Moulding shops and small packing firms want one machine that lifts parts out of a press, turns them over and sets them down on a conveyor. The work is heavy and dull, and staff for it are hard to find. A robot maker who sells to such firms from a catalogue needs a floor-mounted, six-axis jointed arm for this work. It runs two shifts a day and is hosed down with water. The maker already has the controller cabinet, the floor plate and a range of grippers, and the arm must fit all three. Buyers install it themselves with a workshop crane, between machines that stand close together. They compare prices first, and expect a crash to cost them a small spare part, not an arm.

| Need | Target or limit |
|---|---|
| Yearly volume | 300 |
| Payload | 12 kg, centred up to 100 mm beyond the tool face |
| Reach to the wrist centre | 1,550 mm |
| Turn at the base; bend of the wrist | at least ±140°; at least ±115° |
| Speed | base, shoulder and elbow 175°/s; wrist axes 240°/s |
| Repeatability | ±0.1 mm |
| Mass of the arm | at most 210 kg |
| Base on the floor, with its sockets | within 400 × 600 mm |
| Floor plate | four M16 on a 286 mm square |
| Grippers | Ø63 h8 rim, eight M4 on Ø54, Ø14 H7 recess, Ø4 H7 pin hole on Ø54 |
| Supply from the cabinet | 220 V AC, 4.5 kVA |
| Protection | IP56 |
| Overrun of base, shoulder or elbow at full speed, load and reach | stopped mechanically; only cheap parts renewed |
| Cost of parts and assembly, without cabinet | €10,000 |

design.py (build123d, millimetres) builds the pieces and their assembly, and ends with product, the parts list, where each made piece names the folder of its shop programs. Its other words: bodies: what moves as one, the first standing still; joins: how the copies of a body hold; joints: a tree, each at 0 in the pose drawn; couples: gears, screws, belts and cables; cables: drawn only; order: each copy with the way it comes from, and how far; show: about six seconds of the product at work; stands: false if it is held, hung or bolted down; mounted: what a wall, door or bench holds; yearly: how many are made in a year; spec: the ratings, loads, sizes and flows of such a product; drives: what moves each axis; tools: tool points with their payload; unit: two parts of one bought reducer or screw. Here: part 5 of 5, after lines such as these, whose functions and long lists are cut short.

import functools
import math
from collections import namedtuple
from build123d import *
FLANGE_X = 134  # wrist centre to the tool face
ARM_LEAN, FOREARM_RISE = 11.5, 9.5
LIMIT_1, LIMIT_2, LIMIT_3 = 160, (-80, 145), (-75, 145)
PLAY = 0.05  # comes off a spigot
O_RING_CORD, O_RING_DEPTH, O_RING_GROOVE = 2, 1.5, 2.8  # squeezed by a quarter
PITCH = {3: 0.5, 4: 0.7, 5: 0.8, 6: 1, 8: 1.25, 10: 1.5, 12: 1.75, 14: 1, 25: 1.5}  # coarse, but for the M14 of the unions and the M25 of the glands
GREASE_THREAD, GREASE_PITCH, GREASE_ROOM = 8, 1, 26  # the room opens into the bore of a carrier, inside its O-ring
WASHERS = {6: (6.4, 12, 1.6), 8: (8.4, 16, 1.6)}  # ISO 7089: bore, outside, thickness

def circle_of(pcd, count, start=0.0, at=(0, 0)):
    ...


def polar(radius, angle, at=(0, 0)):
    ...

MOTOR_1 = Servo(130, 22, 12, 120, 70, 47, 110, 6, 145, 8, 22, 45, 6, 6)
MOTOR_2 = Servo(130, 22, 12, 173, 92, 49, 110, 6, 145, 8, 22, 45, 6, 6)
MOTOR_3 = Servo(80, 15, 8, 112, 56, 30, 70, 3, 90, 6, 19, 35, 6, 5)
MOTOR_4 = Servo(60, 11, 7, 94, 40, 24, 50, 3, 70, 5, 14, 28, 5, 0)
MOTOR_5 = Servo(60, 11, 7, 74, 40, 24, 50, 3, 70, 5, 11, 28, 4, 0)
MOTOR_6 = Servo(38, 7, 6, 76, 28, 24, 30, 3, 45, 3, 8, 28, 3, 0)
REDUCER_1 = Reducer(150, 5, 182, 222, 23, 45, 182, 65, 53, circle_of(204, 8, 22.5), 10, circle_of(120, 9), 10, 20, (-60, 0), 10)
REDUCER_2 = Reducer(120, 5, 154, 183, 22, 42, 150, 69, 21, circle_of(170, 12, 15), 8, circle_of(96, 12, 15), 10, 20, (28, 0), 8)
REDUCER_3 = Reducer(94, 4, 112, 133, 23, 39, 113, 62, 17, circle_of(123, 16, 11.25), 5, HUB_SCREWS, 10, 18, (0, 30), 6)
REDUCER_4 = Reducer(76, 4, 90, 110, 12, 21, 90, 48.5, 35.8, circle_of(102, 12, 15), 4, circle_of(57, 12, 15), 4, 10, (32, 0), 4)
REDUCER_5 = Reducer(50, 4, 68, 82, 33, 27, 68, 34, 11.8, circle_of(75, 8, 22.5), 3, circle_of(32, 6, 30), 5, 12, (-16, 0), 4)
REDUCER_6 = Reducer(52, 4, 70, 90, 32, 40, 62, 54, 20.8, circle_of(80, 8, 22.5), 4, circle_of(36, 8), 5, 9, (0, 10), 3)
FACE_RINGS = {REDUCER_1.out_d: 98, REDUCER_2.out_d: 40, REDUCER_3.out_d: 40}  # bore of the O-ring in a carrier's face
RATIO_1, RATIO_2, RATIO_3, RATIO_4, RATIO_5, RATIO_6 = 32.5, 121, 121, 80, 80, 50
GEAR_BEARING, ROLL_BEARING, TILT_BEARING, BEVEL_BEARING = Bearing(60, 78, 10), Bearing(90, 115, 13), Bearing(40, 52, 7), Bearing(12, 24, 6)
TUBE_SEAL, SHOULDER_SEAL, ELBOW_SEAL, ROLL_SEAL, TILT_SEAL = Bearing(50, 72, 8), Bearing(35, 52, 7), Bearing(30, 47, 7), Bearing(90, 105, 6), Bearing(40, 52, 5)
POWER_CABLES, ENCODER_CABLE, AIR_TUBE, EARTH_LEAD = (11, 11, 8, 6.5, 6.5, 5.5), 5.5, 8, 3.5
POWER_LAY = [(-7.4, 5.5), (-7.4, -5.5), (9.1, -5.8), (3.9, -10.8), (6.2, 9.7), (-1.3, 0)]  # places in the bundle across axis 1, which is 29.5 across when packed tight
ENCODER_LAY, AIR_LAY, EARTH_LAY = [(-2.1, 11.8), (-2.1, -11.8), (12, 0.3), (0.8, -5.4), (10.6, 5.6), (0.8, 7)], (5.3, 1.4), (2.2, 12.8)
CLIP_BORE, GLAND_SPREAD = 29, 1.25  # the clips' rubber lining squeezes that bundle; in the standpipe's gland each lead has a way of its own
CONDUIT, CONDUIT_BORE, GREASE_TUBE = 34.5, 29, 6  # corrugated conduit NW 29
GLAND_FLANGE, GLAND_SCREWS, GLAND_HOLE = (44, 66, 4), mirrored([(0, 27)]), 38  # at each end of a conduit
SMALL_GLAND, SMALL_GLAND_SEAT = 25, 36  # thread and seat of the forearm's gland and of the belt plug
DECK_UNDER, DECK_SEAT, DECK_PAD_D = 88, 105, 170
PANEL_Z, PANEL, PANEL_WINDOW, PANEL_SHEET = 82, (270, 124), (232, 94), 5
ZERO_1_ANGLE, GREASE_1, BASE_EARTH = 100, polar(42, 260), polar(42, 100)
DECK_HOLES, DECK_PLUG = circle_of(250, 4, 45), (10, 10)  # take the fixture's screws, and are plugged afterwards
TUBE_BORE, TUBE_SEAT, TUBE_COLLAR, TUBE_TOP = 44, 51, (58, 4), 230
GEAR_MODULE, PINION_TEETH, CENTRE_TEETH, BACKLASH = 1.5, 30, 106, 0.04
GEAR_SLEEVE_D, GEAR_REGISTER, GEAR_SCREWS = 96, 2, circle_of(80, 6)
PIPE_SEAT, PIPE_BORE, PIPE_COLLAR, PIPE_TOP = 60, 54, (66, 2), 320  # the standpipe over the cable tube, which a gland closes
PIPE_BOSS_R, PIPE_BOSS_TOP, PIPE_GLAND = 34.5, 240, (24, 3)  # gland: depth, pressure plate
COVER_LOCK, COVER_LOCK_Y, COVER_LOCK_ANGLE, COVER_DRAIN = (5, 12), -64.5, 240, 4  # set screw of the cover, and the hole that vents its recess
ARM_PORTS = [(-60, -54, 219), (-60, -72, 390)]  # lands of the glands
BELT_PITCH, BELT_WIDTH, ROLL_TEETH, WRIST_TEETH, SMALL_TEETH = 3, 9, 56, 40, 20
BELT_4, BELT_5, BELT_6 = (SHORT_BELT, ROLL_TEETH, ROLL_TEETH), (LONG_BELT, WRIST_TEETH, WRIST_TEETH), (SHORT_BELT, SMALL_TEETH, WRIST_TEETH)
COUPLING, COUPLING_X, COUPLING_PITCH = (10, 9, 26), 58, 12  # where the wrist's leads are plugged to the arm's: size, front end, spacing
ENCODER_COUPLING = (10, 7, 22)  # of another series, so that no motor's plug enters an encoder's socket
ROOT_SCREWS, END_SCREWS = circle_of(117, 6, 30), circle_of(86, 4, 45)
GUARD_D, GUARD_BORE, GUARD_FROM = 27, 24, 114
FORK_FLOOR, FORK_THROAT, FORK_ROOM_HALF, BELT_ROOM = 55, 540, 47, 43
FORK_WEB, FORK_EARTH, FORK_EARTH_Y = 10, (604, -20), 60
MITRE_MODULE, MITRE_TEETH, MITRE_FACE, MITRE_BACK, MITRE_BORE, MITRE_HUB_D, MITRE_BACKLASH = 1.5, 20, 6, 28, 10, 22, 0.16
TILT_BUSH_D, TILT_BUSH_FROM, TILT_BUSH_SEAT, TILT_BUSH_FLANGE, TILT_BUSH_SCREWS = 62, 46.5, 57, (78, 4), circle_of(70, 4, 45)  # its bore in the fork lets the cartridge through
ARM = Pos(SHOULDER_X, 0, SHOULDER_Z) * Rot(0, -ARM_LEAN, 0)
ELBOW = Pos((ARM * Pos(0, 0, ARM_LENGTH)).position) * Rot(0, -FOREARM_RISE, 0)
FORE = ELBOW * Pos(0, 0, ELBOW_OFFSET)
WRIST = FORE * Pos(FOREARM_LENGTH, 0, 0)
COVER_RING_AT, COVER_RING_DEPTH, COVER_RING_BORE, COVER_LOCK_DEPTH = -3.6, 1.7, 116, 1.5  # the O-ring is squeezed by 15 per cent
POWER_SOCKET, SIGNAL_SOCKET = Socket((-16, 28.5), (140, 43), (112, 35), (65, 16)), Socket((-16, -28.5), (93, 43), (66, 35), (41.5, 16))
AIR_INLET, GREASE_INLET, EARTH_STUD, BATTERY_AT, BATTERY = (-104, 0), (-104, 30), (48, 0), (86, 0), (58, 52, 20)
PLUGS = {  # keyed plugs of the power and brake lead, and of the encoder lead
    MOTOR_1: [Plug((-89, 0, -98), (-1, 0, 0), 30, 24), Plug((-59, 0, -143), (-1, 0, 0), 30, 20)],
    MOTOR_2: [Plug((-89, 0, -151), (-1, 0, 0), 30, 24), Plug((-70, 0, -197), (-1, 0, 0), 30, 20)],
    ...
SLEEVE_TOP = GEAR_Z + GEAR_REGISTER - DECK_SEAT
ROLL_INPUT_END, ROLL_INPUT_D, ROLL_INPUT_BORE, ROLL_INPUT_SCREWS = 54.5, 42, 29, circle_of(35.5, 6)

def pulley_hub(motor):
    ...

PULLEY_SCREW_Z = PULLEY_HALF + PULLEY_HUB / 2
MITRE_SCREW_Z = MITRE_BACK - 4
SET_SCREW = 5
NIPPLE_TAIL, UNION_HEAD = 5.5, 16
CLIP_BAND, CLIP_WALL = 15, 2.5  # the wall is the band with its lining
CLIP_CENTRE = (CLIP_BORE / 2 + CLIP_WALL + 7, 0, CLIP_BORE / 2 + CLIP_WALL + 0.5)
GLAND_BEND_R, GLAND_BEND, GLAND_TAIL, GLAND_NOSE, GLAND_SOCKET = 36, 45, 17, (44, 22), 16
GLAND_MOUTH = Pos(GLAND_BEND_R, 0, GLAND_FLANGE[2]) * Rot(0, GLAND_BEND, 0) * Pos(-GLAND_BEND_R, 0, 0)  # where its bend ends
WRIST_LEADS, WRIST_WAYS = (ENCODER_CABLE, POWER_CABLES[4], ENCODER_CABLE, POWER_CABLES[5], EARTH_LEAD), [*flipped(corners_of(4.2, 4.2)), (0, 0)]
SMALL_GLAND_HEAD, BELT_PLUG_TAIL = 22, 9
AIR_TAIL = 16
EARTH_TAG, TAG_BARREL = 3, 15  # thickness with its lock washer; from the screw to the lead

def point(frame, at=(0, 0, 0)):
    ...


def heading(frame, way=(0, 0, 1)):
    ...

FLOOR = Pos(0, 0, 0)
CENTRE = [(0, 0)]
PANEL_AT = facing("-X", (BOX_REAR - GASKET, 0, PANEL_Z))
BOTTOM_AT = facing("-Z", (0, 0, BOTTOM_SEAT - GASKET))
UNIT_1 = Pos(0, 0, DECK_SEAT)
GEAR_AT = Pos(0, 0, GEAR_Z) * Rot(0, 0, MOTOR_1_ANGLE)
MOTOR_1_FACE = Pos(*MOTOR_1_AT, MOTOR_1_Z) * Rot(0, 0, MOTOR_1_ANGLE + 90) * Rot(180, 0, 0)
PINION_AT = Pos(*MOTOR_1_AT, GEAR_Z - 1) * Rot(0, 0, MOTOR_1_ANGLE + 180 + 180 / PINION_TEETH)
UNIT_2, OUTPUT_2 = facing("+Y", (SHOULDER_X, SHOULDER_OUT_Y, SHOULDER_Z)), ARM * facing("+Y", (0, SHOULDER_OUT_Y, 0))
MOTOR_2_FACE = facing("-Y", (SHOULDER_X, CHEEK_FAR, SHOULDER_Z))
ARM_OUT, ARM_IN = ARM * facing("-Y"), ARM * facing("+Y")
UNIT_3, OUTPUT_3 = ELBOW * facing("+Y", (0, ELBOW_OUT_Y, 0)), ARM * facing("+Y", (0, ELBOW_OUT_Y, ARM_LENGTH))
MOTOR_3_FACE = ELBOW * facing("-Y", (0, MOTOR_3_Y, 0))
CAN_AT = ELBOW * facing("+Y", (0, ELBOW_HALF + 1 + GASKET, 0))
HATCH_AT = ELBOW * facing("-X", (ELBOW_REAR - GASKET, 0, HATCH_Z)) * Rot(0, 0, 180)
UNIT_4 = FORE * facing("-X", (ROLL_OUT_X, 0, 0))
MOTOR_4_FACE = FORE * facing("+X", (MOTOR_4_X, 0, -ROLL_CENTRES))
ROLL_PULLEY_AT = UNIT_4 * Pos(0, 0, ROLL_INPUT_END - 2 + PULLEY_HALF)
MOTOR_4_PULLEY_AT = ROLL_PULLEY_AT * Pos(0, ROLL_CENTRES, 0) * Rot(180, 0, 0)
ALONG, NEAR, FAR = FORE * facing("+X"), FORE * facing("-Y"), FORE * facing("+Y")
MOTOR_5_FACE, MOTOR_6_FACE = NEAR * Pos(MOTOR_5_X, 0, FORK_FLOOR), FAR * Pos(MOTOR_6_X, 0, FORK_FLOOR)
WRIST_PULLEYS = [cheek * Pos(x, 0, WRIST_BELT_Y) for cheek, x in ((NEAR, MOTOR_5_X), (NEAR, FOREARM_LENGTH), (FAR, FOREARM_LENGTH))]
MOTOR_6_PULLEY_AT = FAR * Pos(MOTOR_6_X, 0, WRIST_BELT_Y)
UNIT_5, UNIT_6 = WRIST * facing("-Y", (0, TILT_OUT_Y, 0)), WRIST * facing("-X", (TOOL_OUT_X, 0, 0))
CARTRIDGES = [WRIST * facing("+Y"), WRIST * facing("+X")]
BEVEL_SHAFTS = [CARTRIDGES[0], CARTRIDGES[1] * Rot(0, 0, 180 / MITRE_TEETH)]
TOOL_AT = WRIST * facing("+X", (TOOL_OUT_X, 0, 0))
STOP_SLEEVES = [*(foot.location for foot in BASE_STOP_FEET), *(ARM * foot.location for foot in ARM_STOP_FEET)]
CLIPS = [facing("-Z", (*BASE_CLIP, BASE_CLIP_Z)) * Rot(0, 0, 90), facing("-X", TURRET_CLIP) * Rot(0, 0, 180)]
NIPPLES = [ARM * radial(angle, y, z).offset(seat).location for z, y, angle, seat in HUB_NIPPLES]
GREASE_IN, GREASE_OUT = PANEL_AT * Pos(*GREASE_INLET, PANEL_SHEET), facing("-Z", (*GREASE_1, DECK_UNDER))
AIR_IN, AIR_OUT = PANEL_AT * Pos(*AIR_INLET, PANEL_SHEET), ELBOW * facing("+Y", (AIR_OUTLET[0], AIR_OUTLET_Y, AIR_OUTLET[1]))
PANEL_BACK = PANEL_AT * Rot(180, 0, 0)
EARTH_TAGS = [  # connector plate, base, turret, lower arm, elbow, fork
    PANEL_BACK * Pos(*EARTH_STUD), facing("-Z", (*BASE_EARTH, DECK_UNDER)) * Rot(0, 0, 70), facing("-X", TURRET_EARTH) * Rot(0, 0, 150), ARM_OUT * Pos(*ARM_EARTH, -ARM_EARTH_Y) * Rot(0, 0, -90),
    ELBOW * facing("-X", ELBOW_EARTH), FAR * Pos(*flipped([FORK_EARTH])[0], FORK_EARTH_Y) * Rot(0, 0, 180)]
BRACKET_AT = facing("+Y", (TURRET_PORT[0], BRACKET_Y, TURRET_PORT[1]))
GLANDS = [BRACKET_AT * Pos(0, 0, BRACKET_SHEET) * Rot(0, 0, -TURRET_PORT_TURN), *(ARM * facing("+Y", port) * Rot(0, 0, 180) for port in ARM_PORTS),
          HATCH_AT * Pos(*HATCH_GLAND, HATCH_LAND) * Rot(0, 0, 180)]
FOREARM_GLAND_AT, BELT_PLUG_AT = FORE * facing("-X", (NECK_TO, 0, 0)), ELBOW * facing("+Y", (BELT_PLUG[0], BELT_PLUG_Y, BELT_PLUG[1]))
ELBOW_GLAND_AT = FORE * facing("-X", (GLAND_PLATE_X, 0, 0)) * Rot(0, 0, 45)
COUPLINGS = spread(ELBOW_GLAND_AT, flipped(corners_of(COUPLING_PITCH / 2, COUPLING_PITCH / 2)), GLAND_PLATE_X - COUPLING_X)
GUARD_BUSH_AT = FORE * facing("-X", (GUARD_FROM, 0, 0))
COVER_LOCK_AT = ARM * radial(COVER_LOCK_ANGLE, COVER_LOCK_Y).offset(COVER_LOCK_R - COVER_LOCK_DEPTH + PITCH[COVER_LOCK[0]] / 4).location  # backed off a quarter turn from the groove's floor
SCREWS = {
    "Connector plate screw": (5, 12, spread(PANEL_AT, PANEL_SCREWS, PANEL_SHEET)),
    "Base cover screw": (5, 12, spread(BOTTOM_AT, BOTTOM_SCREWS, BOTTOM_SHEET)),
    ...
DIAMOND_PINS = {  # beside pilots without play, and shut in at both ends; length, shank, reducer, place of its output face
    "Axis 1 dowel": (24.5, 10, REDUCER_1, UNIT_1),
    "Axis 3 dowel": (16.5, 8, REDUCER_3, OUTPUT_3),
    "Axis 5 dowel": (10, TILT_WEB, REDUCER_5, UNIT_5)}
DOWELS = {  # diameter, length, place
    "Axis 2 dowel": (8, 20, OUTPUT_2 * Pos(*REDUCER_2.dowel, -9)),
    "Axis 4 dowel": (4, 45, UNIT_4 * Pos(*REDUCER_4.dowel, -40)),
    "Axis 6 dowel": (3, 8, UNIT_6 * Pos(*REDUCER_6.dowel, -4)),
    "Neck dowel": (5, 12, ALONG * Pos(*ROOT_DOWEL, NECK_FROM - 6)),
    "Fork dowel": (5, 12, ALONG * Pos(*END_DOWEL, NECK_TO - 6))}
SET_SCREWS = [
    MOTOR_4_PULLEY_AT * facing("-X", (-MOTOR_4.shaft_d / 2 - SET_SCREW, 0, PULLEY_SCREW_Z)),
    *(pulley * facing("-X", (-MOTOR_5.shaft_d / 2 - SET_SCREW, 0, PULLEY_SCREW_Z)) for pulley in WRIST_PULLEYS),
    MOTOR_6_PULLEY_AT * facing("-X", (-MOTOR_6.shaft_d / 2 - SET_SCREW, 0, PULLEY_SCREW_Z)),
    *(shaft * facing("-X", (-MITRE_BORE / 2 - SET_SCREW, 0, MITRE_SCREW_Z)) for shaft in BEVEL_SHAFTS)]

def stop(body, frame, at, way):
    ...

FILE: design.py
def strand(route, offset):
    """One cable of a bundle that starts in the base: the route shifted by an offset that is carried along without twist."""
    u, last, out = Vector(0, 0, -1), route[0][2], []
    for body, at, way in route:
        u, last = (u - (last + way) * u.dot(way) / (1 + last.dot(way))).normalized(), way
        out.append((body, at + u * offset[0] + way.cross(u) * offset[1], way))
    return out


def at_plug(body, face, motor, lead):
    plug = PLUGS[motor][lead]
    return stop(body, face, plug.end, [-v for v in plug.way])


def at_socket(socket, pin):
    return stop("base", PANEL_AT, (socket.at[0] + (pin - 2.5) * socket.window[0] / 6.5, socket.at[1], PANEL_SHEET - 14), (0, 0, -1))


def through_clip(body, clip, way):
    return [stop(body, clip * Pos(CLIP_CENTRE), (0, end * way * CLIP_BAND / 2, 0), (0, way, 0)) for end in (-1, 1)]


def backward(route):
    return [(body, at, -way) for body, at, way in route[::-1]]


def out_of(body, gland):
    """From a gland's tail into its conduit."""
    return [stop(body, gland, (0, 0, -6), (0, 0, 1)), stop(body, gland, (0, 0, GLAND_FLANGE[2]), (0, 0, 1)),
            *(stop(body, gland * GLAND_MOUTH, (0, 0, z), (0, 0, 1)) for z in (GLAND_NOSE[1] - GLAND_SOCKET, GLAND_NOSE[1]))]


STRAND_CIRCLE, BUNDLE_SHIFT = 19, 5.5
RISER = [
    stop("base", FLOOR, (-170, 0, 39), (1, 0, -0.12)), *through_clip("base", CLIPS[0], -1), stop("base", FLOOR, (-54, 0, 35), (1, 0, 0)), stop("base", FLOOR, (0, 0, DECK_UNDER), (0, 0, 1)),
    *(stop("turret", FLOOR, (0, 0, PIPE_TOP + z), (0, 0, 1)) for z in (-PIPE_GLAND[0] - 2, PIPE_GLAND[1] + 2)), *through_clip("turret", CLIPS[1], 1)]
RISER_SPREAD = [1.2, 1, 1, 1.2, 1.2, GLAND_SPREAD, GLAND_SPREAD, 1, 1]  # of the bundle at each of these places
SHOULDER_LOOP = [  # 800 long: it bends no tighter than 85 at either limit of axis 2
    *out_of("turret", GLANDS[0]), stop("turret", FLOOR, (-233, 278, 563), (-0.75, 0.15, 0.6)), stop("lower arm", ARM, (-298, 152, 290), (0.7, -0.7, -0.1)), *backward(out_of("lower arm", GLANDS[1]))]
ELBOW_LOOP = [  # 760 long, likewise for axis 3
    *out_of("lower arm", GLANDS[2]), stop("lower arm", ARM, (-239, 148, 487), (-0.3, 0.5, 0.8)), stop("elbow", ELBOW, (-222, 172, 57), (0.4, -0.25, 0.85)), *backward(out_of("elbow", GLANDS[3]))]
IN_ARM = [stop("lower arm", ARM, (ARM_PORTS[0][0], y, z), (0, rise, 1)) for y, z, rise in ((-104, 262, -0.15), (-108, 354, 0))]
TO_SHOULDER = [*strand(RISER, (BUNDLE_SHIFT, 0)), stop("turret", FLOOR, (-6, -4, 450), (-0.35, 0.1, 1)), *SHOULDER_LOOP]
TRUNK = [*TO_SHOULDER, *IN_ARM, *ELBOW_LOOP]


def riser(lay):
    """One lead across axis 1, at its place in the bundle."""
    return [strand(RISER, (loose * lay[0], loose * lay[1]))[k] for k, loose in enumerate(RISER_SPREAD)]


def trunk(lay, offset):
    """From the base to the elbow, in the conduits at an offset from the air tube; inside the arm the leads lie flat, side by side."""
    stops = [*riser(lay), *strand(TRUNK, offset)[len(RISER):]]
    for k, (body, middle, way) in enumerate(IN_ARM, len(TO_SHOULDER)):
        away = stops[k][1] - middle
        stops[k] = body, middle + Vector(2 * away.X, away.Y / 2, 2 * away.Z), way
    return stops


def in_trunk(axis, lead):
    return trunk((POWER_LAY, ENCODER_LAY)[lead][axis - 1], circle_of(STRAND_CIRCLE, 8)[PLACES[axis - 3][lead]])


def to_motor_1(lead):
    over = [stop("turret", FLOOR, at, way) for at, way in ([
        ((-1, 52, 428), (0.05, 1, 0)), ((10, 146, 420), (0.45, 1, -0.3)), ((26, 182, 372), (0, 0, -1))], [
        ((8, 46, 420), (0.1, 1, 0)), ((-2, 128, 404), (-0.2, 1, -0.3)), ((-14, 142, 384), (-0.4, -0.2, -1))])[lead]]
    return [*riser((POWER_LAY, ENCODER_LAY)[lead][0]), *over, at_plug("turret", MOTOR_1_FACE, MOTOR_1, lead)]


def to_motor_2(lead):
    over = [stop("turret", FLOOR, at, way) for at, way in ([
        ((-26, 34, 428), (-0.3, 1, 0.15)), ((-30, 165, 462), (0.1, 1, 0.35))], [
        ((-38, 16, 424), (-0.5, 1, 0.2)), ((-34, 200, 462), (0.3, 1, 0.3))])[lead]]
    return [*riser((POWER_LAY, ENCODER_LAY)[lead][1]), *over, at_plug("turret", MOTOR_2_FACE, MOTOR_2, lead)]


def to_motor_3(lead):
    x, y = ((46, 40), (58, 42))[lead]
    down = [stop("elbow", ELBOW, (x, y, 140), (0, 0, -1)), stop("elbow", ELBOW, (x + 4, y - 14, 76), (0, -0.35, -1)),
            stop("elbow", ELBOW, (47, 52, PLUGS[MOTOR_3][lead].end[1] + 1), (-0.05, 1, -0.15))]
    return [*in_trunk(3, lead), *down, at_plug("elbow", MOTOR_3_FACE, MOTOR_3, lead)]


def to_motor_4(lead):
    return [*in_trunk(4, lead), at_plug("elbow", MOTOR_4_FACE, MOTOR_4, lead)]


def wrist_way(axis, lead):
    """Which connector, and which way of the forearm glands, a lead of axis 5 or 6 takes."""
    return 2 * (axis - 5) + 1 - lead


def to_connector(axis, lead):
    return [*in_trunk(axis, lead), stop("elbow", COUPLINGS[wrist_way(axis, lead)], (0, 0, (COUPLING, ENCODER_COUPLING)[lead][2]), (0, 0, -1))]


def through_axis_4(way):
    return [stop(body, gland, (*WRIST_WAYS[way], z), (0, 0, -1)) for body, gland in (("elbow", ELBOW_GLAND_AT), ("forearm", FOREARM_GLAND_AT)) for z in (SMALL_GLAND_HEAD, -FORK_WEB - 2)]


def from_connector(axis, lead):
    return [stop("elbow", COUPLINGS[wrist_way(axis, lead)], (0, 0, 0), (0, 0, -1)), *through_axis_4(wrist_way(axis, lead))]


def to_motor_5(lead):
    y = -FORK_FLOOR - PLUGS[MOTOR_5][lead].end[2]
    return [*from_connector(5, lead), stop("forearm", FORE, (566, y - 6, 27), (1, 0.4, 0.15)), at_plug("forearm", MOTOR_5_FACE, MOTOR_5, lead)]


def to_motor_6(lead):
    y = FORK_FLOOR + PLUGS[MOTOR_6][lead].end[2]
    under = [stop("forearm", FORE, (575, y + 14, -34), (1, -0.3, -0.2)), stop("forearm", FORE, (626, y, -38), (1, -0.05, 0.05))]
    return [*from_connector(6, lead), *under, at_plug("forearm", MOTOR_6_FACE, MOTOR_6, lead)]


PLACES, TRUNK_EARTH = [(7, 0), (6, 5), (2, 1), (4, 3)], trunk(EARTH_LAY, polar(12.2, 112.5))  # of axes 3 to 6 round the air tube
BRANCHES = [to_motor_1, to_motor_2, to_motor_3, to_motor_4, functools.partial(to_connector, 5), functools.partial(to_connector, 6)]


def at_tag(k, way):
    """A lead that comes to (-1) or leaves (1) an earth tag."""
    return stop(("base", "base", "turret", "lower arm", "elbow", "forearm")[k], EARTH_TAGS[k], (2 * way, TAG_BARREL, EARTH_TAG), (0, way, way / 2))


EARTH_WAYS = [
    [stop("base", PANEL_BACK, (POWER_SOCKET.at[0] + 50, 11 - POWER_SOCKET.at[1], 14 - PANEL_SHEET), (0, 0, 1)), stop("base", PANEL_BACK, (40, 10, 40), (0.3, 1, 0.2)), stop("base", PANEL_BACK, (46, 34, 24), (0, 0, -1)), at_tag(0, -1)],
    [at_tag(0, 1), *riser(EARTH_LAY)[:3], at_tag(1, -1)],
    [at_tag(1, 1), stop("base", FLOOR, (-38, 22, 58), (0.3, -0.6, -0.6)), *riser(EARTH_LAY)[4:], stop("turret", FLOOR, (18, 26, 416), (0.2, 1, 0.4)), at_tag(2, -1)],
    [at_tag(2, 1), *TRUNK_EARTH[len(RISER):len(TO_SHOULDER)], stop("lower arm", ARM, (-36, -96, 262), (0.5, 0, 1)), stop("lower arm", ARM, (-25, -97, 286), (0, 0, 1)), at_tag(3, -1)],
    [at_tag(3, 1), stop("lower arm", ARM, (-26, -102, 322), (0, -0.2, 1)), stop("lower arm", ARM, (-44, -104, 362), (-0.4, 0, 1)), *TRUNK_EARTH[len(TO_SHOULDER) + len(IN_ARM):], at_tag(4, -1)],
    [at_tag(4, 1), stop("elbow", ELBOW, (62, -22, 186), (1, 0.2, 0)), *through_axis_4(4), stop("forearm", FORE, (568, 30, 6), (0.7, 1, 0.1)), stop("forearm", FORE, (592, 56, 8), (0.4, 1, 0)), at_tag(5, -1)]]


def cable(d, finish, stops):
    return {"d": d, "finish": finish, "through": [[body, [round(v, 2) for v in at], [round(v, 3) for v in way]] for body, at, way in stops]}


def motor_cables():
    for axis, (power_d, branch) in enumerate(zip(POWER_CABLES, BRANCHES)):
        for lead, (socket, d) in enumerate(((POWER_SOCKET, power_d), (SIGNAL_SOCKET, ENCODER_CABLE))):
            yield cable(d, "black rubber", [at_socket(socket, axis), *branch(lead)])
    for power_d, branch in zip(POWER_CABLES[4:], (to_motor_5, to_motor_6)):
        for lead, d in enumerate((power_d, ENCODER_CABLE)):
            yield cable(d, "black rubber", branch(lead))


CABLES = [
    *motor_cables(),
    cable(AIR_TUBE, "blue plastic", [stop("base", AIR_IN, (0, 0, -AIR_TAIL), (0, 0, -1)), *trunk(AIR_LAY, (0, 0)), stop("elbow", ELBOW, (48, 14, 178), (1, 0, -0.05)), stop("elbow", AIR_OUT, (0, 0, -AIR_TAIL), (0, 0, 1))]),
    cable(3, "black rubber", [stop("base", PANEL_BACK, (*BATTERY_AT, -PANEL_SHEET), (0, 0, 1)), stop("base", PANEL_BACK, (*BATTERY_AT, 6), (0, 0, 1)), stop("base", PANEL_BACK, (42, 26, 44), (-1, 0.3, 0)),
                              stop("base", PANEL_BACK, (SIGNAL_SOCKET.at[0] + 26, 10 - SIGNAL_SOCKET.at[1], 14 - PANEL_SHEET), (0, 0, -1))]),
    *(cable(EARTH_LEAD, "green plastic", stops) for stops in EARTH_WAYS),
    *(cable(CONDUIT, "light grey plastic", loop[2:-2]) for loop in (SHOULDER_LOOP, ELBOW_LOOP)),
    cable(GREASE_TUBE, "white plastic", [stop("base", GREASE_IN, (0, 0, -AIR_TAIL), (0, 0, -1)), stop("base", FLOOR, (-170, -66, 44), (1, 0.3, 0)),
                                         stop("base", FLOOR, (-42, GREASE_1[1], 40), (1, 0, 0)), stop("base", GREASE_OUT, (0, 0, UNION_HEAD), (0, 0, -1))])]


# ================================================================ product
def made(name, material, finish, **more):
    return {name: {"folder": name.lower().replace(" ", "_"), "material": material, "finish": finish, **more}}


def bought(name, what, material, finish, grams, **more):
    return {name: {"bought": what, "material": material, "finish": finish, "grams": grams, **more}}


def tapped(d, spots, start, end):
    return [{"male": False, "d": d, "pitch": PITCH[d], "from": [round(u, 3), round(v, 3), start], "to": [round(u, 3), round(v, 3), end]} for u, v in spots]


def male(d, length, pitch=0):
    return [{"male": True, "d": d, "pitch": pitch or PITCH[d], "from": [0, 0, 0], "to": [0, 0, -length]}]

def radial_thread(bore, outside, z):
    return [{"male": False, "d": 4, "pitch": PITCH[4], "from": [-bore / 2, 0, z], "to": [-outside / 2, 0, z]}]


def servo(name, motor, rating, case_grams, rotor_grams):
    what = f"AC servo motor, {motor.frame} frame, 220 V, {rating}, 3000 rpm rated and {6500 if motor.frame < 60 else 5000} at most, with 24 V brake, absolute encoder and shaft seal"
    threads = tapped(motor.end_screw, CENTRE, motor.shaft, motor.shaft - 18) if motor.end_screw else []
    return bought(name, what, "aluminium", "black paint", case_grams) | bought(f"{name} shaft", what, "steel", "bright steel", rotor_grams, threads=threads)


def reducer(axis, unit, what, grams, finish, input_threads=()):
    name, output = f"Axis {axis} reducer", "carrier" if axis < 4 else "output"
    return (bought(f"{name} case", what, "alloy steel", finish, grams[0])
            | bought(f"{name} {output}", what, "alloy steel", "grey steel" if axis < 6 else finish, grams[1], threads=tapped(unit.thread, unit.threads, 0, unit.depth))
            | bought(f"{name} input", what, "alloy steel", "bright steel", grams[2], threads=list(input_threads)))


def bearing(name, what, grams):
    return bought(f"{name} inner ring", what, "bearing steel", "bright steel", 0.35 * grams) | bought(f"{name} outer ring", what, "bearing steel", "bright steel", 0.65 * grams)


def one(*names):
    """Copy names: a screw's name stands for all its copies, any other for its first."""
    copies = lambda name: [name] if name.rpartition("-")[2].isdigit() else some(name, 1, len(SCREWS[name][2]) if name in SCREWS else 1)
    return [copy for name in names for copy in copies(name)]


def some(name, first, last):
    return [f"{name}-{k}" for k in range(first, last + 1)]


def put(names, frame=None, travel=0, way=(0, 0, 1)):
    copies = [names] if names[0] == "@" else one(names) if isinstance(names, str) else one(*names)
    return {"put": copies} | ({"from": heading(frame, way), "travel": travel} if frame else {})


def drive_in(name, first=1, last=None):
    d, length, places = SCREWS[name]
    return put(some(name, first, last or len(places)), places[first - 1], length + 2)


def laid_in(name):
    """An endless belt is hung on the loose motor's pulley, slid sideways onto the plain driven one, and tensioned by the plate's slots"""
    return {"put": one(name), "in_place": "wound"}


def unit(axis):
    return [f"Axis {axis} reducer {part}" for part in ("case", "carrier" if axis < 4 else "output", "input")]


def rings(name, k=1):
    return [f"{name} inner ring-{k}", f"{name} outer ring-{k}"]


def hinge(name, on, moves, frame, limits=None, way=(0, 0, 1)):
    return {"name": name, "type": "hinge", "on": on, "moves": moves, "at": point(frame), "axis": heading(frame, way)} | ({"range": limits} if limits else {})


def cartridge_steps(k):
    at, shaft = CARTRIDGES[k - 1], BEVEL_SHAFTS[k - 1]
    return {"group": f"cartridge {k}", "steps": [
        put(f"Bevel shaft-{k}"), put(rings("Bevel bearing", 2 * k - 1), at, 55), put(f"Bevel cartridge-{k}", at, 60), put(rings("Bevel bearing", 2 * k), at, 35),
        put(f"Shaft circlip-{k}", at, 25), put([f"Gear key-{k}", f"Drive key-{k}"], shaft, 10, (1, 0, 0)), put(f"Mitre gear-{k}", at, 25, DOWN), put(f"Set screw-{5 + k}", SET_SCREWS[4 + k], 10)]}


def belt_motor_steps(axis, face, plate, pulley, set_screw):
    return {"group": f"motor {axis}", "steps": [
        put([f"Axis {axis} motor", f"Axis {axis} motor shaft"]), put(plate, face, 35), drive_in(f"Axis {axis} motor screw"),
        put(pulley, face, 25), put(f"Set screw-{set_screw}", SET_SCREWS[set_screw - 1], 25)]}


def gland_steps(k):
    return [put(f"Harness gland-{k}", GLANDS[k - 1], 25), drive_in("Gland screw", 2 * k - 1, 2 * k)]


def earth_steps(k, travel):
    return [put(f"Earth tag-{k + 1}", EARTH_TAGS[k], travel), drive_in("Bond screw", k, k)]


def stop_steps(sleeves, first):
    return [step for k, sleeve in enumerate(sleeves, first) for step in (put(sleeve, STOP_SLEEVES[k - 1], 10), put(f"Stop screw-{k}", STOP_SLEEVES[k - 1], 45))]


def put_along(name, frame, *moves):
    return put(name) | {"path": [[round(v, 3) for v in (frame * Pos(*move)).position - frame.position] for move in moves]}


DOWN = (0, 0, -1)
WHITE, GREY = "white paint", "#9aa0ac paint"
ELBOW_POSE = FOREARM_RISE - ARM_LEAN
PLATED_SCREWS = ("Axis 2 case screw", "Axis 3 case screw", "Stop screw", "Base cover screw", "Gland screw", "Clamp ring screw", "Neck screw", "Fork screw")

product = {
    "name": "Six-axis handling robot, 12 kg, 1550 mm",
    "yearly": 300,
    "pieces": {
        **made("Base", "ductile iron", GREY),
        **made("Turret", "ductile iron", WHITE),
        # the foundry ages the A356 castings to T6 before they are machined
        **{k: v for name in ("Lower arm", "Cable cover", "Elbow housing", "Motor can", "Elbow cover", "Forearm neck", "Wrist fork", "Wrist cover", "Tilt housing")
           for k, v in made(name, "aluminium A356", WHITE).items()},
        **made("Shoulder cover", "aluminium 6061-T6", WHITE),
        **made("Forearm adapter", "aluminium 6061-T6", WHITE),
        **{k: v for name in ("Guard tube", "Standpipe", "Tilt bearing bush") for k, v in made(name, "aluminium 6061-T6", "aluminium").items()},
        **made("Base cover", "aluminium 5052-H32", "aluminium"),
        **made("Hub plug", "rubber EPDM", "white rubber"),
        **made("Cable tube", "steel C45", "bright steel"),
        **made("Roll hub", "steel C45", "bright steel"),
        **made("Seal sleeve", "stainless steel 420", "stainless steel"),
        **made("Centring ring", "steel C45", "bright steel"),
        **made("Centre gear", "alloy steel 42CrMo4", "bright steel"),
        **made("Pinion", "case-hardening steel 16MnCr5", "bright steel"),
        **made("Bevel cartridge", "steel C45", "bright steel"),
        **made("Bevel shaft", "alloy steel 42CrMo4", "bright steel"),
        **made("Tool flange", "stainless steel 303", "stainless steel"),
        **{k: v for name in ("Connector plate", "Roll motor plate", "Tilt motor plate", "Flange motor plate", "Harness bracket", "Gland plate", "Shoulder washer", "Hub washer", "Tilt washer",
                             "Stop sleeve", "Elbow stop sleeve")
           for k, v in made(name, "mild steel S235", "zinc steel").items()},
        **made("Bearing clamp ring", "steel C45", WHITE),
        **{k: v for name in ("Base gasket", "Panel gasket", "Can gasket", "Elbow gasket", "Wrist gasket") for k, v in made(name, "rubber NBR", "light grey rubber").items()},
        **servo("Axis 1 motor", MOTOR_1, "1.5 kW, 4.8 N m", 6800, 220),
        **servo("Axis 2 motor", MOTOR_2, "2 kW, 6.4 N m", 9200, 220),
        **servo("Axis 3 motor", MOTOR_3, "1 kW, 3.2 N m", 3250, 130),
        **servo("Axis 4 motor", MOTOR_4, "400 W, 1.27 N m", 1580, 70),
        **servo("Axis 5 motor", MOTOR_5, "200 W, 0.64 N m", 1200, 48),
        **servo("Axis 6 motor", MOTOR_6, "100 W, 0.32 N m", 580, 28),
        **reducer(1, REDUCER_1, "cycloidal reducer, two-stage, hollow, size 50, 32.5 to 1, 490 N m", (7000, 6500, 1100), "grey steel", tapped(5, GEAR_SCREWS, SLEEVE_TOP, SLEEVE_TOP - 10)),
        **reducer(2, REDUCER_2, "cycloidal reducer, two-stage, size 60, 121 to 1, 600 N m", (4500, 4400, 330), WHITE),
        **reducer(3, REDUCER_3, "cycloidal reducer, two-stage, size 25, 121 to 1, 245 N m", (1800, 2000, 150), WHITE),
        **reducer(4, REDUCER_4, "strain wave reducer with hollow input shaft, for an outside output bearing, size 25, 80 to 1, 63 N m", (1428, 420, 200), "grey steel", tapped(3, ROLL_INPUT_SCREWS, ROLL_INPUT_END, ROLL_INPUT_END - 6)),
        **reducer(5, REDUCER_5, "strain wave reducer, short unit 20 with input shaft and output seal, 80 to 1, 34 N m", (560, 250, 50), "grey steel"),
        **reducer(6, REDUCER_6, "strain wave reducer, cup unit 20 with output seal, 50 to 1, 25 N m", (660, 250, 80), "blackened steel"),
        **bearing("Gear bearing", "thin section bearing 60 x 78 x 10, radial, clearance C3, 11.4 kN", 105),
        **bearing("Roll bearing", "crossed roller bearing 90 x 115 x 13, sealed, static tilting moment 1,500 N m", 380),
        **bearing("Tilt bearing", "ball bearing 6808-2RS, 40 x 52 x 7, sealed", 33),
        "Bevel bearing inner ring": {"bought": "BEARING 6901"},  # sealed both sides, which keeps the grease in the gear room
        "Bevel bearing outer ring": {"bought": "BEARING 6901"},
        **{k: v for name, s in (("Tube seal", TUBE_SEAL), ("Axis 2 seal", SHOULDER_SEAL), ("Axis 3 seal", ELBOW_SEAL), ("Axis 4 seal", ROLL_SEAL), ("Axis 5 seal", TILT_SEAL))
           for k, v in bought(name, f"rotary shaft seal {s.bore} x {s.outside} x {s.width}, type A, nbr", "rubber NBR", "black rubber", s.bore / 2.5).items()},
        **{f"Axis {k} O-ring": {"bought": f"ORING {d - 2 * O_RING_DEPTH:g}x{O_RING_CORD}"}
           for k, d in enumerate((REDUCER_1.pilot_d, REDUCER_2.pilot_d, REDUCER_3.pilot_d, ROLL_BEARING.outside, TILT_BUSH_D), 1)},
        "Deck O-ring": {"bought": f"ORING {FACE_RINGS[REDUCER_1.out_d]}x{O_RING_CORD}"},
        "Hub O-ring": {"bought": f"ORING {FACE_RINGS[REDUCER_2.out_d]}x{O_RING_CORD}"},
        "Cover O-ring": {"bought": f"ORING {COVER_RING_BORE}x{O_RING_CORD}"},
        **bought("Hollow pulley", "timing pulley HTD 3M, 56 teeth, 9 mm belt, without flanges, bored 29 and drilled", "aluminium 6061", "aluminium", 48),
        **bought("Axis 4 motor pulley", "timing pulley HTD 3M, 56 teeth, 9 mm belt, bore 14, keyway", "aluminium 6061", "aluminium", 75, threads=radial_thread(MOTOR_4.shaft_d, pulley_hub(MOTOR_4), PULLEY_SCREW_Z)),
        **{k: v for name, kind, grams in (("Axis 5 motor pulley", "", 40), ("Wrist pulley", "without flanges, ", 37)) for k, v in bought(
            name, f"timing pulley HTD 3M, 40 teeth, 9 mm belt, {kind}bore 11, keyway", "aluminium 6061", "aluminium", grams, threads=radial_thread(MOTOR_5.shaft_d, pulley_hub(MOTOR_5), PULLEY_SCREW_Z)).items()},
        **bought("Axis 6 motor pulley", "timing pulley HTD 3M, 20 teeth, 9 mm belt, bore 8, keyway", "aluminium 6061", "aluminium", 10, threads=radial_thread(MOTOR_6.shaft_d, pulley_hub(MOTOR_6), PULLEY_SCREW_Z)),
        **{k: v for axis, (teeth, _, _) in enumerate((BELT_4, BELT_5, BELT_6), 4)
           for k, v in bought(f"Axis {axis} belt", f"timing belt round-tooth 3 mm, 9 wide, endless, {teeth * BELT_PITCH} long, {teeth} teeth", "rubber", "black rubber", 0.06 * teeth, flexible=True).items()},
        **bought("Mitre gear", "mitre gear, module 1.5, 20 teeth, hardened and lapped, bore 10, keyway", "hardened steel", "blackened steel", 48, threads=radial_thread(MITRE_BORE, MITRE_HUB_D, MITRE_SCREW_Z)),
        **bought("Gear key", "round-ended key 3 x 3 x 10, DIN 6885 A", "steel C45", "bright steel", 0.7),
        **bought("Drive key", "round-ended key 4 x 4 x 10, DIN 6885 A", "steel C45", "bright steel", 1.1),
        **bought("Shaft circlip", "shaft circlip DIN 471 12 x 1, groove 11.5 x 1.1", "spring steel", "black steel", 0.5, flexible=True),
        **bought("Pinion washer", "shaft end washer 6.6 x 28 x 3", "steel", "black steel", 14),
        **{k: v for name, d, grams in (("Neck washer", 6, 1), ("Fork washer", 8, 1.8))
           for k, v in bought(name, "hardened washer {} x {} x {}, ISO 7089, 300 HV".format(*WASHERS[d]), "hardened steel", "zinc steel", grams).items()},
        **bought("Grease nipple", "short cone-type grease nipple M8 x 1", "steel", "zinc steel", 4, threads=male(GREASE_THREAD, NIPPLE_TAIL, GREASE_PITCH)),
        **bought("Grease union", "straight compression union M8 x 1 for a 6 mm grease line", "brass", "nickel", 12, threads=male(GREASE_THREAD, NIPPLE_TAIL, GREASE_PITCH)),
        **bought("Grease inlet", "bulkhead union M14 x 1 for a 6 mm grease line, with cone-type nipple", "steel", "zinc steel", 26, threads=male(14, AIR_TAIL)),
        **bought("Standpipe gland", f"split expanding cable gland for a {PIPE_BORE} mm pipe, with fourteen-way insert and strain relief, IP67", "rubber EPDM", "black rubber", 110),
        **bought("Harness clip", f"rubber-lined harness clamp DIN 3016, closes to {CLIP_BORE} mm, M6", "steel", "black rubber", 17),
        **bought("Harness gland", "split flanged 45 degree swivel gland for corrugated conduit NW 29, with gasket, strain relief insert and bell mouth, IP67", "PA6", "light grey plastic", 70),
        **bought("Forearm gland", "split cable gland M25 x 1.5 with five-way insert and strain relief", "PA6", "light grey plastic", 18, threads=male(SMALL_GLAND, FORK_WEB)),
        **bought("Wrist connector", "keyed, latching wire-to-wire connector, plug and socket, 6 poles at 3 mm, 600 V, 5 A", "PA6", "black plastic", 4),
        **bought("Wrist encoder connector", "keyed, latching wire-to-wire signal connector, plug and socket, 8 poles at 2 mm, 250 V, 2 A", "PA6", "black plastic", 3),
        **bought("Belt plug", "screw plug M25 x 1.5 with sealing ring and hexagon socket, IP67", "PA6", "light grey plastic", 7, threads=male(SMALL_GLAND, BELT_PLUG_TAIL)),
        **{k: v for name, bore, grams in (("Tube bush", TUBE_BORE, 4), ("Guard bush", GUARD_BORE, 2))
           for k, v in bought(name, f"push-in edge protection bush for a {bore} mm bore", "PA6", "light grey plastic", grams).items()},
        **bought("Power socket", "modular rectangular connector, bulkhead housing 24B, keyed, 400 V, potted back, IP66: two modules of 40 A for axes 1 and 2, two of 16 A for axes 3 to 6, one for the brakes",
                 "aluminium", "grey paint", 340),
        **bought("Encoder socket", "rectangular connector, bulkhead housing 10B, keyed, 42 pins, 10 A, 250 V, potted back, IP66", "aluminium", "grey paint", 200),
        **bought("Encoder battery", "sealed battery box with screwed lid, 3 lithium cells AA in parallel, 3.6 V, with fuse and blocking diodes", "ABS", "black plastic", 85),
        **bought("Earth tag", "ring terminal M5 with toothed lock washer, 4 mm2, for the protective earth", "copper", "tin", 2),
        **{k: v for name in ("Air inlet", "Air outlet")
           for k, v in bought(name, "push-in bulkhead union M14 x 1, 8 mm tube, 10 bar", "brass", "nickel", 22, threads=male(14, AIR_TAIL)).items()},
        "Set screw": {"bought": f"ISO4026 M4x{SET_SCREW}"},
        "Cover set screw": {"bought": "ISO4026 M{}x{}".format(*COVER_LOCK)},
        "Deck plug": {"bought": "ISO4026 M{}x{}".format(*DECK_PLUG), "finish": "zinc steel"},
        **{name: {"bought": f"ISO2338 {d}x{length}"} for name, (d, length, _) in DOWELS.items()},
        **{k: v for name, (length, shank, unit, _) in DIAMOND_PINS.items() for k, v in bought(
            name, f"diamond locating pin, hardened and ground, shank {unit.dowel_d} p6 x {shank}, relieved head {unit.dowel_d - PLAY:g} x {length - shank:g}",
            "hardened steel", "bright steel", round(0.005 * unit.dowel_d**2 * length, 1)).items()},
        **{name: {"bought": f"ISO4762 M{d}x{length}", "finish": "zinc steel" if name in PLATED_SCREWS else "black steel"} for name, (d, length, _) in SCREWS.items()}},
    "bodies": {
        "base": one("Base"),
        "turret": one("Turret", "Axis 1 reducer case", "Axis 1 O-ring", "Axis 1 case screw", "Gear bearing outer ring", "Tube seal", "Axis 1 motor", "Axis 1 motor screw",
                      "Axis 2 reducer case", "Axis 2 O-ring", "Axis 2 case screw", "Axis 2 seal", "Axis 2 motor", "Axis 2 motor screw", "Standpipe", "Standpipe gland", "Harness clip-2", "Clip screw-2",
                      "Earth tag-3", "Bond screw-2", *some("Grease vent screw", 1, 2), "Harness bracket", "Bracket screw", "Harness gland-1", *some("Gland screw", 1, 2)),
        "centre gear": one("Axis 1 reducer input", "Centre gear", "Centre gear screw", "Gear bearing inner ring"),
        "rotor 1": one("Axis 1 motor shaft", "Pinion", "Pinion washer", "Pinion screw"),
        "rotor 2": one("Axis 2 motor shaft", "Axis 2 reducer input", "Axis 2 draw screw"),
        "lower arm": one("Lower arm", "Axis 2 reducer carrier", "Axis 2 carrier screw", "Axis 2 dowel", "Shoulder washer", "Shoulder cover", "Cover O-ring", "Cover set screw", "Cable cover", "Cable cover screw",
                         "Centring ring", *some("Stop sleeve", 3, 4), *some("Elbow stop sleeve", 1, 2), *some("Stop screw", 3, 6),
                         *some("Harness gland", 2, 3), *some("Gland screw", 3, 6), "Axis 3 reducer carrier", "Axis 3 carrier screw", "Axis 3 dowel",
                         *(f"{name}-{k}" for name in ("Hub washer", "Hub plug", "Hub O-ring", "Grease nipple") for k in (1, 2)), "Earth tag-4", "Bond screw-3"),
        "elbow": one("Elbow housing", "Axis 3 reducer case", "Axis 3 O-ring", "Axis 3 case screw", "Axis 3 seal", "Axis 3 motor", "Axis 3 motor screw", "Can gasket", "Motor can", "Can screw",
                     "Elbow gasket", "Elbow cover", "Elbow cover screw", "Harness gland-4", *some("Gland screw", 7, 8), "Grease vent screw-3", "Air outlet", "Belt plug", "Earth tag-5", "Bond screw-4",
                     "Axis 4 reducer case", "Axis 4 case screw", "Roll motor plate", "Axis 4 plate screw", "Axis 4 motor", "Axis 4 motor screw", "Axis 4 belt",
                     "Roll bearing outer ring", "Bearing clamp ring", "Clamp ring screw", "Axis 4 seal", "Axis 4 O-ring",
                     "Gland plate", "Gland plate screw", "Forearm gland-2", *some("Wrist connector", 1, 2), *some("Wrist encoder connector", 1, 2)),
        "rotor 3": one("Axis 3 motor shaft", "Axis 3 reducer input", "Axis 3 draw screw"),
        "input 4": one("Axis 4 reducer input", "Hollow pulley", "Hollow pulley screw"),
        "rotor 4": one("Axis 4 motor shaft", "Axis 4 motor pulley", "Set screw-1"),
        "forearm": one("Forearm neck", "Axis 4 reducer output", "Axis 4 dowel", "Forearm adapter", "Adapter screw", "Guard tube", "Neck dowel", "Neck screw", "Fork dowel", "Fork screw", "Wrist fork",
                       "Roll hub", "Roll bearing inner ring", "Seal sleeve", *some("Neck washer", 1, 6), *some("Fork washer", 1, 4), "Guard bush", "Forearm gland", "Earth tag-6", "Bond screw-5",
                       "Tilt motor plate", "Axis 5 motor", "Axis 5 motor screw", "Flange motor plate", "Axis 6 motor", "Axis 6 motor screw",
                       "Wrist plate screw", "Wrist cover screw", "Axis 5 reducer case", "Axis 5 case screw", "Axis 5 belt", "Axis 6 belt",
                       "Tilt bearing bush", "Tilt bush screw", "Tilt bearing outer ring", "Axis 5 seal", "Axis 5 O-ring",
                       *(f"{name}-{k}" for name in ("Wrist gasket", "Wrist cover") for k in (1, 2))),
        "input 5": one("Axis 5 reducer input", "Wrist pulley-1", "Set screw-3"),
        "rotor 5": one("Axis 5 motor shaft", "Axis 5 motor pulley", "Set screw-2"),
        "rotor 6": one("Axis 6 motor shaft", "Axis 6 motor pulley", "Set screw-5"),
        "wrist": one("Tilt housing", "Axis 5 reducer output", "Axis 5 dowel", "Tilt washer", "Axis 5 output screw", "Bevel cartridge-1", "Bevel cartridge-2", "Cartridge screw", "Tilt bearing inner ring",
                     *some("Bevel bearing outer ring", 1, 4), "Axis 6 reducer case", "Axis 6 case screw"),
        "cross shaft": one("Bevel shaft-1", "Mitre gear-1", "Gear key-1", "Drive key-1", "Shaft circlip-1", "Set screw-6", *some("Bevel bearing inner ring", 1, 2), "Wrist pulley-2", "Set screw-4"),
        "input 6": one("Bevel shaft-2", "Mitre gear-2", "Gear key-2", "Drive key-2", "Shaft circlip-2", "Set screw-7", *some("Bevel bearing inner ring", 3, 4), "Axis 6 reducer input"),
        "flange": one("Tool flange", "Axis 6 reducer output", "Axis 6 dowel", "Tool flange screw")},
    "joins": [  # the machined faces between castings, reducers and motors are also sealed with flange sealant
        *([*one(a, b), "press"] for a, b in (  # the rubber plugs and the standpipe's gland hold by their squeeze
            ("Cable tube", "Base"), ("Tube seal", "Turret"), ("Axis 2 seal", "Turret"), ("Axis 3 seal", "Elbow housing"), ("Gear bearing inner ring", "Centre gear"),
            ("Standpipe", "Turret"), ("Standpipe gland", "Standpipe"), ("Axis 4 seal", "Bearing clamp ring"), ("Axis 5 seal", "Tilt bearing bush"), ("Tilt bearing outer ring", "Tilt bearing bush"),
            ("Hub plug-1", "Lower arm"), ("Hub plug-2", "Lower arm"), ("Guard tube", "Forearm adapter"), ("Tube bush-1", "Cable tube"), ("Tube bush-2", "Cable tube"), ("Guard bush", "Guard tube"),
            ("Axis 1 dowel", "Base"), ("Axis 2 dowel", "Lower arm"), ("Axis 3 dowel", "Lower arm"), ("Axis 4 dowel", "Forearm adapter"), ("Axis 5 dowel", "Tilt housing"),
            ("Axis 6 dowel", "Axis 6 reducer output"), ("Neck dowel", "Forearm adapter"), ("Fork dowel", "Wrist fork"))),
        *([f"Bevel bearing inner ring-{k}", f"Bevel shaft-{(k + 1) // 2}", "press"] for k in range(1, 5)),
        *([*one(a, b), "snap"] for a, b in (("Shaft circlip-1", "Bevel shaft-1"), ("Shaft circlip-2", "Bevel shaft-2")))],
    "joints": [
        hinge("axis 1", "base", "turret", UNIT_1, [-LIMIT_1, LIMIT_1]),
        hinge("axis 2", "turret", "lower arm", UNIT_2, [limit + ARM_LEAN for limit in LIMIT_2]),
        hinge("axis 3", "lower arm", "elbow", UNIT_3, [limit - ELBOW_POSE for limit in LIMIT_3], DOWN),
        hinge("axis 4", "elbow", "forearm", UNIT_4, [-190, 190], DOWN),
        hinge("axis 5", "forearm", "wrist", UNIT_5, [-130, 130]),
        hinge("axis 6", "wrist", "flange", TOOL_AT, [-220, 220]),
        hinge("centre gear", "turret", "centre gear", GEAR_AT),
        hinge("rotor 1", "turret", "rotor 1", PINION_AT),
        hinge("rotor 2", "turret", "rotor 2", UNIT_2),
        hinge("rotor 3", "elbow", "rotor 3", UNIT_3, way=DOWN),
        hinge("input 4", "elbow", "input 4", ROLL_PULLEY_AT, way=DOWN),
        hinge("rotor 4", "elbow", "rotor 4", MOTOR_4_PULLEY_AT),
        hinge("input 5", "forearm", "input 5", WRIST_PULLEYS[1]),
        hinge("rotor 5", "forearm", "rotor 5", WRIST_PULLEYS[0]),
        hinge("input 6", "wrist", "input 6", CARTRIDGES[1]),
        hinge("cross shaft", "wrist", "cross shaft", WRIST_PULLEYS[2]),
        hinge("rotor 6", "forearm", "rotor 6", MOTOR_6_PULLEY_AT)],
    "couples": [
        *({"follows": follower, "drive": f"axis {k}", "ratio": ratio, "between": one(unit(k)[2], unit(k)[0 if k in (1, 3) else 1]), "unit": True} for k, (follower, ratio) in enumerate((
            ("centre gear", RATIO_1), ("rotor 2", RATIO_2), ("rotor 3", -RATIO_3), ("input 4", -RATIO_4), ("input 5", -RATIO_5), ("input 6", -RATIO_6)), 1)),
        {"follows": "rotor 1", "drive": "centre gear", "ratio": -CENTRE_TEETH / PINION_TEETH, "between": one("Pinion", "Centre gear")},
        {"follows": "rotor 4", "drive": "input 4", "between": one("Axis 4 motor pulley", "Hollow pulley"), "belt": "Axis 4 belt-1"},
        {"follows": "rotor 5", "drive": "input 5", "between": one("Axis 5 motor pulley", "Wrist pulley-1"), "belt": "Axis 5 belt-1"},
        {"follows": "cross shaft", "drive": "input 6", "ratio": -1, "between": some("Mitre gear", 1, 2)},
        # rotor 6 also turns with axis 5, and the controller allows for it; the couple gives the share of axis 6 alone
        {"follows": "rotor 6", "drive": "cross shaft", "between": one("Axis 6 motor pulley", "Wrist pulley-2"), "belt": "Axis 6 belt-1"}],
    "drives": [  # motor torque x ratio x 0.8 (cycloidal) or 0.7 (strain wave), or the reducer's rating where that is less
        {"joint": "axis 1", "by": one("Axis 1 motor", "Axis 1 motor shaft"), "rated": 440, "peak": 1225, "speed": 209, "brake": True},
        {"joint": "axis 2", "by": one("Axis 2 motor", "Axis 2 motor shaft"), "rated": 600, "peak": 1500, "speed": 199, "brake": True},
        {"joint": "axis 3", "by": one("Axis 3 motor", "Axis 3 motor shaft"), "rated": 245, "peak": 612, "speed": 209, "brake": True},
        {"joint": "axis 4", "by": one("Axis 4 motor", "Axis 4 motor shaft"), "rated": 63, "peak": 137, "speed": 314, "brake": True},
        {"joint": "axis 5", "by": one("Axis 5 motor", "Axis 5 motor shaft"), "rated": 34, "peak": 74, "speed": 272, "brake": True},
        {"joint": "axis 6", "by": one("Axis 6 motor", "Axis 6 motor shaft"), "rated": 22, "peak": 56, "speed": 360, "brake": True, "with": "axis 5"}],
    "tools": [{"on": "Tool flange-1", "at": point(WRIST, (FLANGE_X, 0, 0)), "payload_kg": 12}],
    "cables": CABLES,
    "order": [  # on an open stand; the harness is pulled in and plugged, and the reducers are greased, before the connector plate and the covers go on
        put("Base"), put("Axis 1 dowel", FLOOR, 15), put(some("Deck plug", 1, 4), FLOOR, 12), *stop_steps(some("Stop sleeve", 1, 2), 1), put("Grease union", GREASE_OUT, 10), *earth_steps(1, 10),
        {"group": "axis 1 reducer", "steps": [
            put(unit(1)), put("Axis 1 O-ring", FLOOR, 40), put("Deck O-ring", FLOOR, 5, DOWN), put("Centre gear", FLOOR, 10), drive_in("Centre gear screw"), put(rings("Gear bearing"), FLOOR, 15)]},
        {"group": "turret", "steps": [put("Turret"), put("Standpipe", FLOOR, 180, DOWN), put("Tube seal", FLOOR, 90, DOWN), put("@axis 1 reducer", FLOOR, 80, DOWN), drive_in("Axis 1 case screw")]},
        put("@turret", FLOOR, 100), drive_in("Axis 1 carrier screw"), put("Cable tube", FLOOR, 150, DOWN), put("Tube bush-1", FLOOR, 12, DOWN), put_along("Tube bush-2", FLOOR, (0, 0, 140), (-330, 0, 0)),
        drive_in("Grease vent screw", 1, 1), drive_in("Grease vent screw", 2, 2),
        put("Standpipe gland", FLOOR, 30), put("Harness clip-2", CLIPS[1], 20), drive_in("Clip screw", 2, 2), *earth_steps(2, 10),
        {"group": "motor 1", "steps": [put(["Axis 1 motor", "Axis 1 motor shaft"]), put("Pinion", FLOOR, 45, DOWN), put("Pinion washer", FLOOR, 5, DOWN), drive_in("Pinion screw")]},
        put("@motor 1", FLOOR, 200), drive_in("Axis 1 motor screw"), put("Harness bracket", BRACKET_AT, 25), drive_in("Bracket screw"), *gland_steps(1),
        {"group": "axis 2 reducer", "steps": [put(unit(2)), put("Axis 2 O-ring", UNIT_2, 55), put("Hub O-ring-1", UNIT_2, 5, DOWN)]},
        put("@axis 2 reducer", UNIT_2, 120, DOWN), drive_in("Axis 2 case screw"), put("Axis 2 seal", UNIT_2, 25),
        put(["Axis 2 motor", "Axis 2 motor shaft"], UNIT_2, 55), drive_in("Axis 2 motor screw"), put("Axis 2 draw screw", UNIT_2, 85, DOWN),
        {"group": "lower arm", "steps": [
            put("Lower arm"), put(["Centring ring", "Axis 2 dowel", "Axis 3 dowel"], ARM_IN, 25), *stop_steps(some("Stop sleeve", 3, 4) + some("Elbow stop sleeve", 1, 2), 3),
            *(put(f"Grease nipple-{k}", nipple, 10) for k, nipple in enumerate(NIPPLES, 1)), *earth_steps(3, 55), *gland_steps(2), *gland_steps(3)]},
        put("@lower arm", ARM_OUT, 80), put("Shoulder washer", ARM_OUT, 25), drive_in("Axis 2 carrier screw"),
        {"group": "shoulder cover", "steps": [put("Shoulder cover"), put("Cover O-ring", ARM_IN, 14)]}, put("@shoulder cover", ARM_OUT, 30), put("Cover set screw", COVER_LOCK_AT, 35),
        {"group": "axis 3 reducer", "steps": [put(unit(3)), put("Axis 3 O-ring", UNIT_3, 35), put("Hub O-ring-2", UNIT_3, 5, DOWN)]},
        {"group": "axis 4 reducer", "steps": [put(unit(4)), put("Hollow pulley", UNIT_4, 10), drive_in("Hollow pulley screw")]},
        belt_motor_steps(4, MOTOR_4_FACE, "Roll motor plate", "Axis 4 motor pulley", 1),
        {"group": "elbow", "steps": [
            put("Elbow housing"), put("@axis 3 reducer", UNIT_3, 75, DOWN), drive_in("Axis 3 case screw"), put("Axis 3 seal", UNIT_3, 90), drive_in("Grease vent screw", 3, 3),
            put(["Axis 3 motor", "Axis 3 motor shaft"], UNIT_3, 115), drive_in("Axis 3 motor screw"), put("Axis 3 draw screw", UNIT_3, 70, DOWN), put("Air outlet", AIR_OUT, 25),
            put("@axis 4 reducer", ALONG, 75), drive_in("Axis 4 case screw"), put_along("@motor 4", FORE, (-46, 0, 0), (0, 0, 20), (-110, 0, 0)), laid_in("Axis 4 belt"), drive_in("Axis 4 plate screw"),
            put("Belt plug", BELT_PLUG_AT, 12), *earth_steps(4, 30)]},
        put("@elbow", UNIT_3, 40), put(some("Hub washer", 1, 2), ARM_OUT, 40), drive_in("Axis 3 carrier screw"), put(some("Hub plug", 1, 2), ARM_OUT, 30),
        {"group": "clamp ring", "steps": [put("Bearing clamp ring"), put("Axis 4 seal", ALONG, 12), put("Axis 4 O-ring", ALONG, 6, DOWN)]},
        put("Roll hub", ALONG, 30), put(rings("Roll bearing"), ALONG, 35), put("Seal sleeve", ALONG, 20), put("@clamp ring", ALONG, 20), drive_in("Clamp ring screw"),
        put("Forearm adapter", ALONG, 15), put("Axis 4 dowel", ALONG, 55), drive_in("Adapter screw"), put("Guard tube", ALONG, 120), put("Guard bush", GUARD_BUSH_AT, 110), put("Neck dowel", ALONG, 10),
        put("Forearm neck", ALONG, 15), put(some("Neck washer", 1, 6), ALONG, 10), drive_in("Neck screw"),
        {"group": "tilt bush", "steps": [put("Tilt bearing bush"), put(rings("Tilt bearing"), NEAR, 15), put("Axis 5 seal", NEAR, 8), put("Axis 5 O-ring", NEAR, 10)]},
        cartridge_steps(1), cartridge_steps(2), belt_motor_steps(5, MOTOR_5_FACE, "Tilt motor plate", "Axis 5 motor pulley", 2), belt_motor_steps(6, MOTOR_6_FACE, "Flange motor plate", "Axis 6 motor pulley", 5),
        {"group": "tilt housing", "steps": [put("Tilt housing"), put("Axis 5 dowel", NEAR, 25)]},
        {"group": "wrist", "steps": [  # on the bench its leads are plugged to the motors, and its gland is closed on them
            put("Wrist fork"), put("Fork dowel", ALONG, 10, DOWN), put("Forearm gland", FOREARM_GLAND_AT, 15), *earth_steps(5, 12), put("@tilt housing", ALONG, 100),
            put(unit(5), NEAR, 45), drive_in("Axis 5 case screw"), put("Tilt washer", FAR, 95), drive_in("Axis 5 output screw"),
            put("@cartridge 1", FAR, 65), drive_in("Cartridge screw", 1, 4), put("@tilt bush", FAR, 40), drive_in("Tilt bush screw"),
            put("@cartridge 2", ALONG, 80), drive_in("Cartridge screw", 5, 8), put(unit(6), ALONG, 25), drive_in("Axis 6 case screw"),
            put("Axis 6 dowel", ALONG, 8), put("Tool flange", ALONG, 10), drive_in("Tool flange screw"),
            put("Wrist pulley-1", NEAR, 25), put("Set screw-3", SET_SCREWS[2], 12), put("Wrist pulley-2", FAR, 25), put("Set screw-4", SET_SCREWS[3], 12),
            put("@motor 5", NEAR, 120), laid_in("Axis 5 belt"), drive_in("Wrist plate screw", 1, 4), put("@motor 6", FAR, 120), laid_in("Axis 6 belt"), drive_in("Wrist plate screw", 5, 8)]},
        # the neck's flare stands behind the fork screws: they are laid into their recesses and turned with an angled key
        put("@wrist", ALONG, 30), *(put_along(f"Fork {part}-{k}", ALONG, (0, 0, -32), (0.6 * u, 0.6 * v, 0)) for k, (u, v) in enumerate(END_SCREWS, 1) for part in ("washer", "screw")),
        # the wrist's plugs have come through the guard tube one by one; the second gland is closed behind them
        put("Gland plate", ALONG, 80, DOWN), drive_in("Gland plate screw"), put("Forearm gland-2", ELBOW_GLAND_AT, 85),

        put(some("Wrist connector", 1, 2) + some("Wrist encoder connector", 1, 2), ELBOW_GLAND_AT, 35),
        put("Harness clip-1", CLIPS[0], 60), drive_in("Clip screw", 1, 1),
        {"group": "connector plate", "steps": [
            put("Connector plate"), put(["Power socket", "Encoder socket", "Air inlet", "Grease inlet", "Encoder battery"], PANEL_AT, 25), drive_in("Socket screw"),
            drive_in("Battery screw"), put("Earth tag-1", PANEL_BACK, 20), drive_in("Earth screw")]},
        put("Panel gasket", PANEL_AT, 10), put("@connector plate", PANEL_AT, 30), drive_in("Connector plate screw"),
        put("Base gasket", BOTTOM_AT, 15), put("Base cover", BOTTOM_AT, 15), drive_in("Base cover screw"),
        put("Cable cover", ARM_OUT, 10), drive_in("Cable cover screw"),
        put("Can gasket", CAN_AT, 80), put("Motor can", CAN_AT, 80), drive_in("Can screw"),
        {"group": "elbow cover", "steps": [put("Elbow cover"), *gland_steps(4)]},
        put("Elbow gasket", HATCH_AT, 40), put("@elbow cover", HATCH_AT, 40), drive_in("Elbow cover screw"),
        put("Wrist gasket-1", NEAR, 20), put("Wrist cover-1", NEAR, 20), drive_in("Wrist cover screw", 1, 8),
        put("Wrist gasket-2", FAR, 20), put("Wrist cover-2", FAR, 20), drive_in("Wrist cover screw", 9, 16)],
    "show": [
        {"move": {"axis 1": -80, "axis 2": 25, "axis 3": -15, "axis 5": -55}, "seconds": 1.2},
        {"move": {"axis 2": 58, "axis 3": -8, "axis 5": -34, "axis 6": 90}, "seconds": 0.8},
        {"move": {"axis 2": 15, "axis 3": 5, "axis 5": -90}, "seconds": 0.8},
        {"move": {"axis 1": 85, "axis 4": 90, "axis 5": -45, "axis 6": -140}, "seconds": 1.5},
        {"move": {"axis 2": 52, "axis 3": -5, "axis 4": 0, "axis 5": -42}, "seconds": 0.9},
        {"move": {"axis 1": 0, "axis 2": 0, "axis 3": 0, "axis 5": 0, "axis 6": 0}, "seconds": 1.2}],
    "stands": False,
    "mounted": ["Base-1"],  # by four M16 bolts of the foundation
    "spec": {"grams": 165000, "volts": 220, "watts": 4500, "ip": 56}}
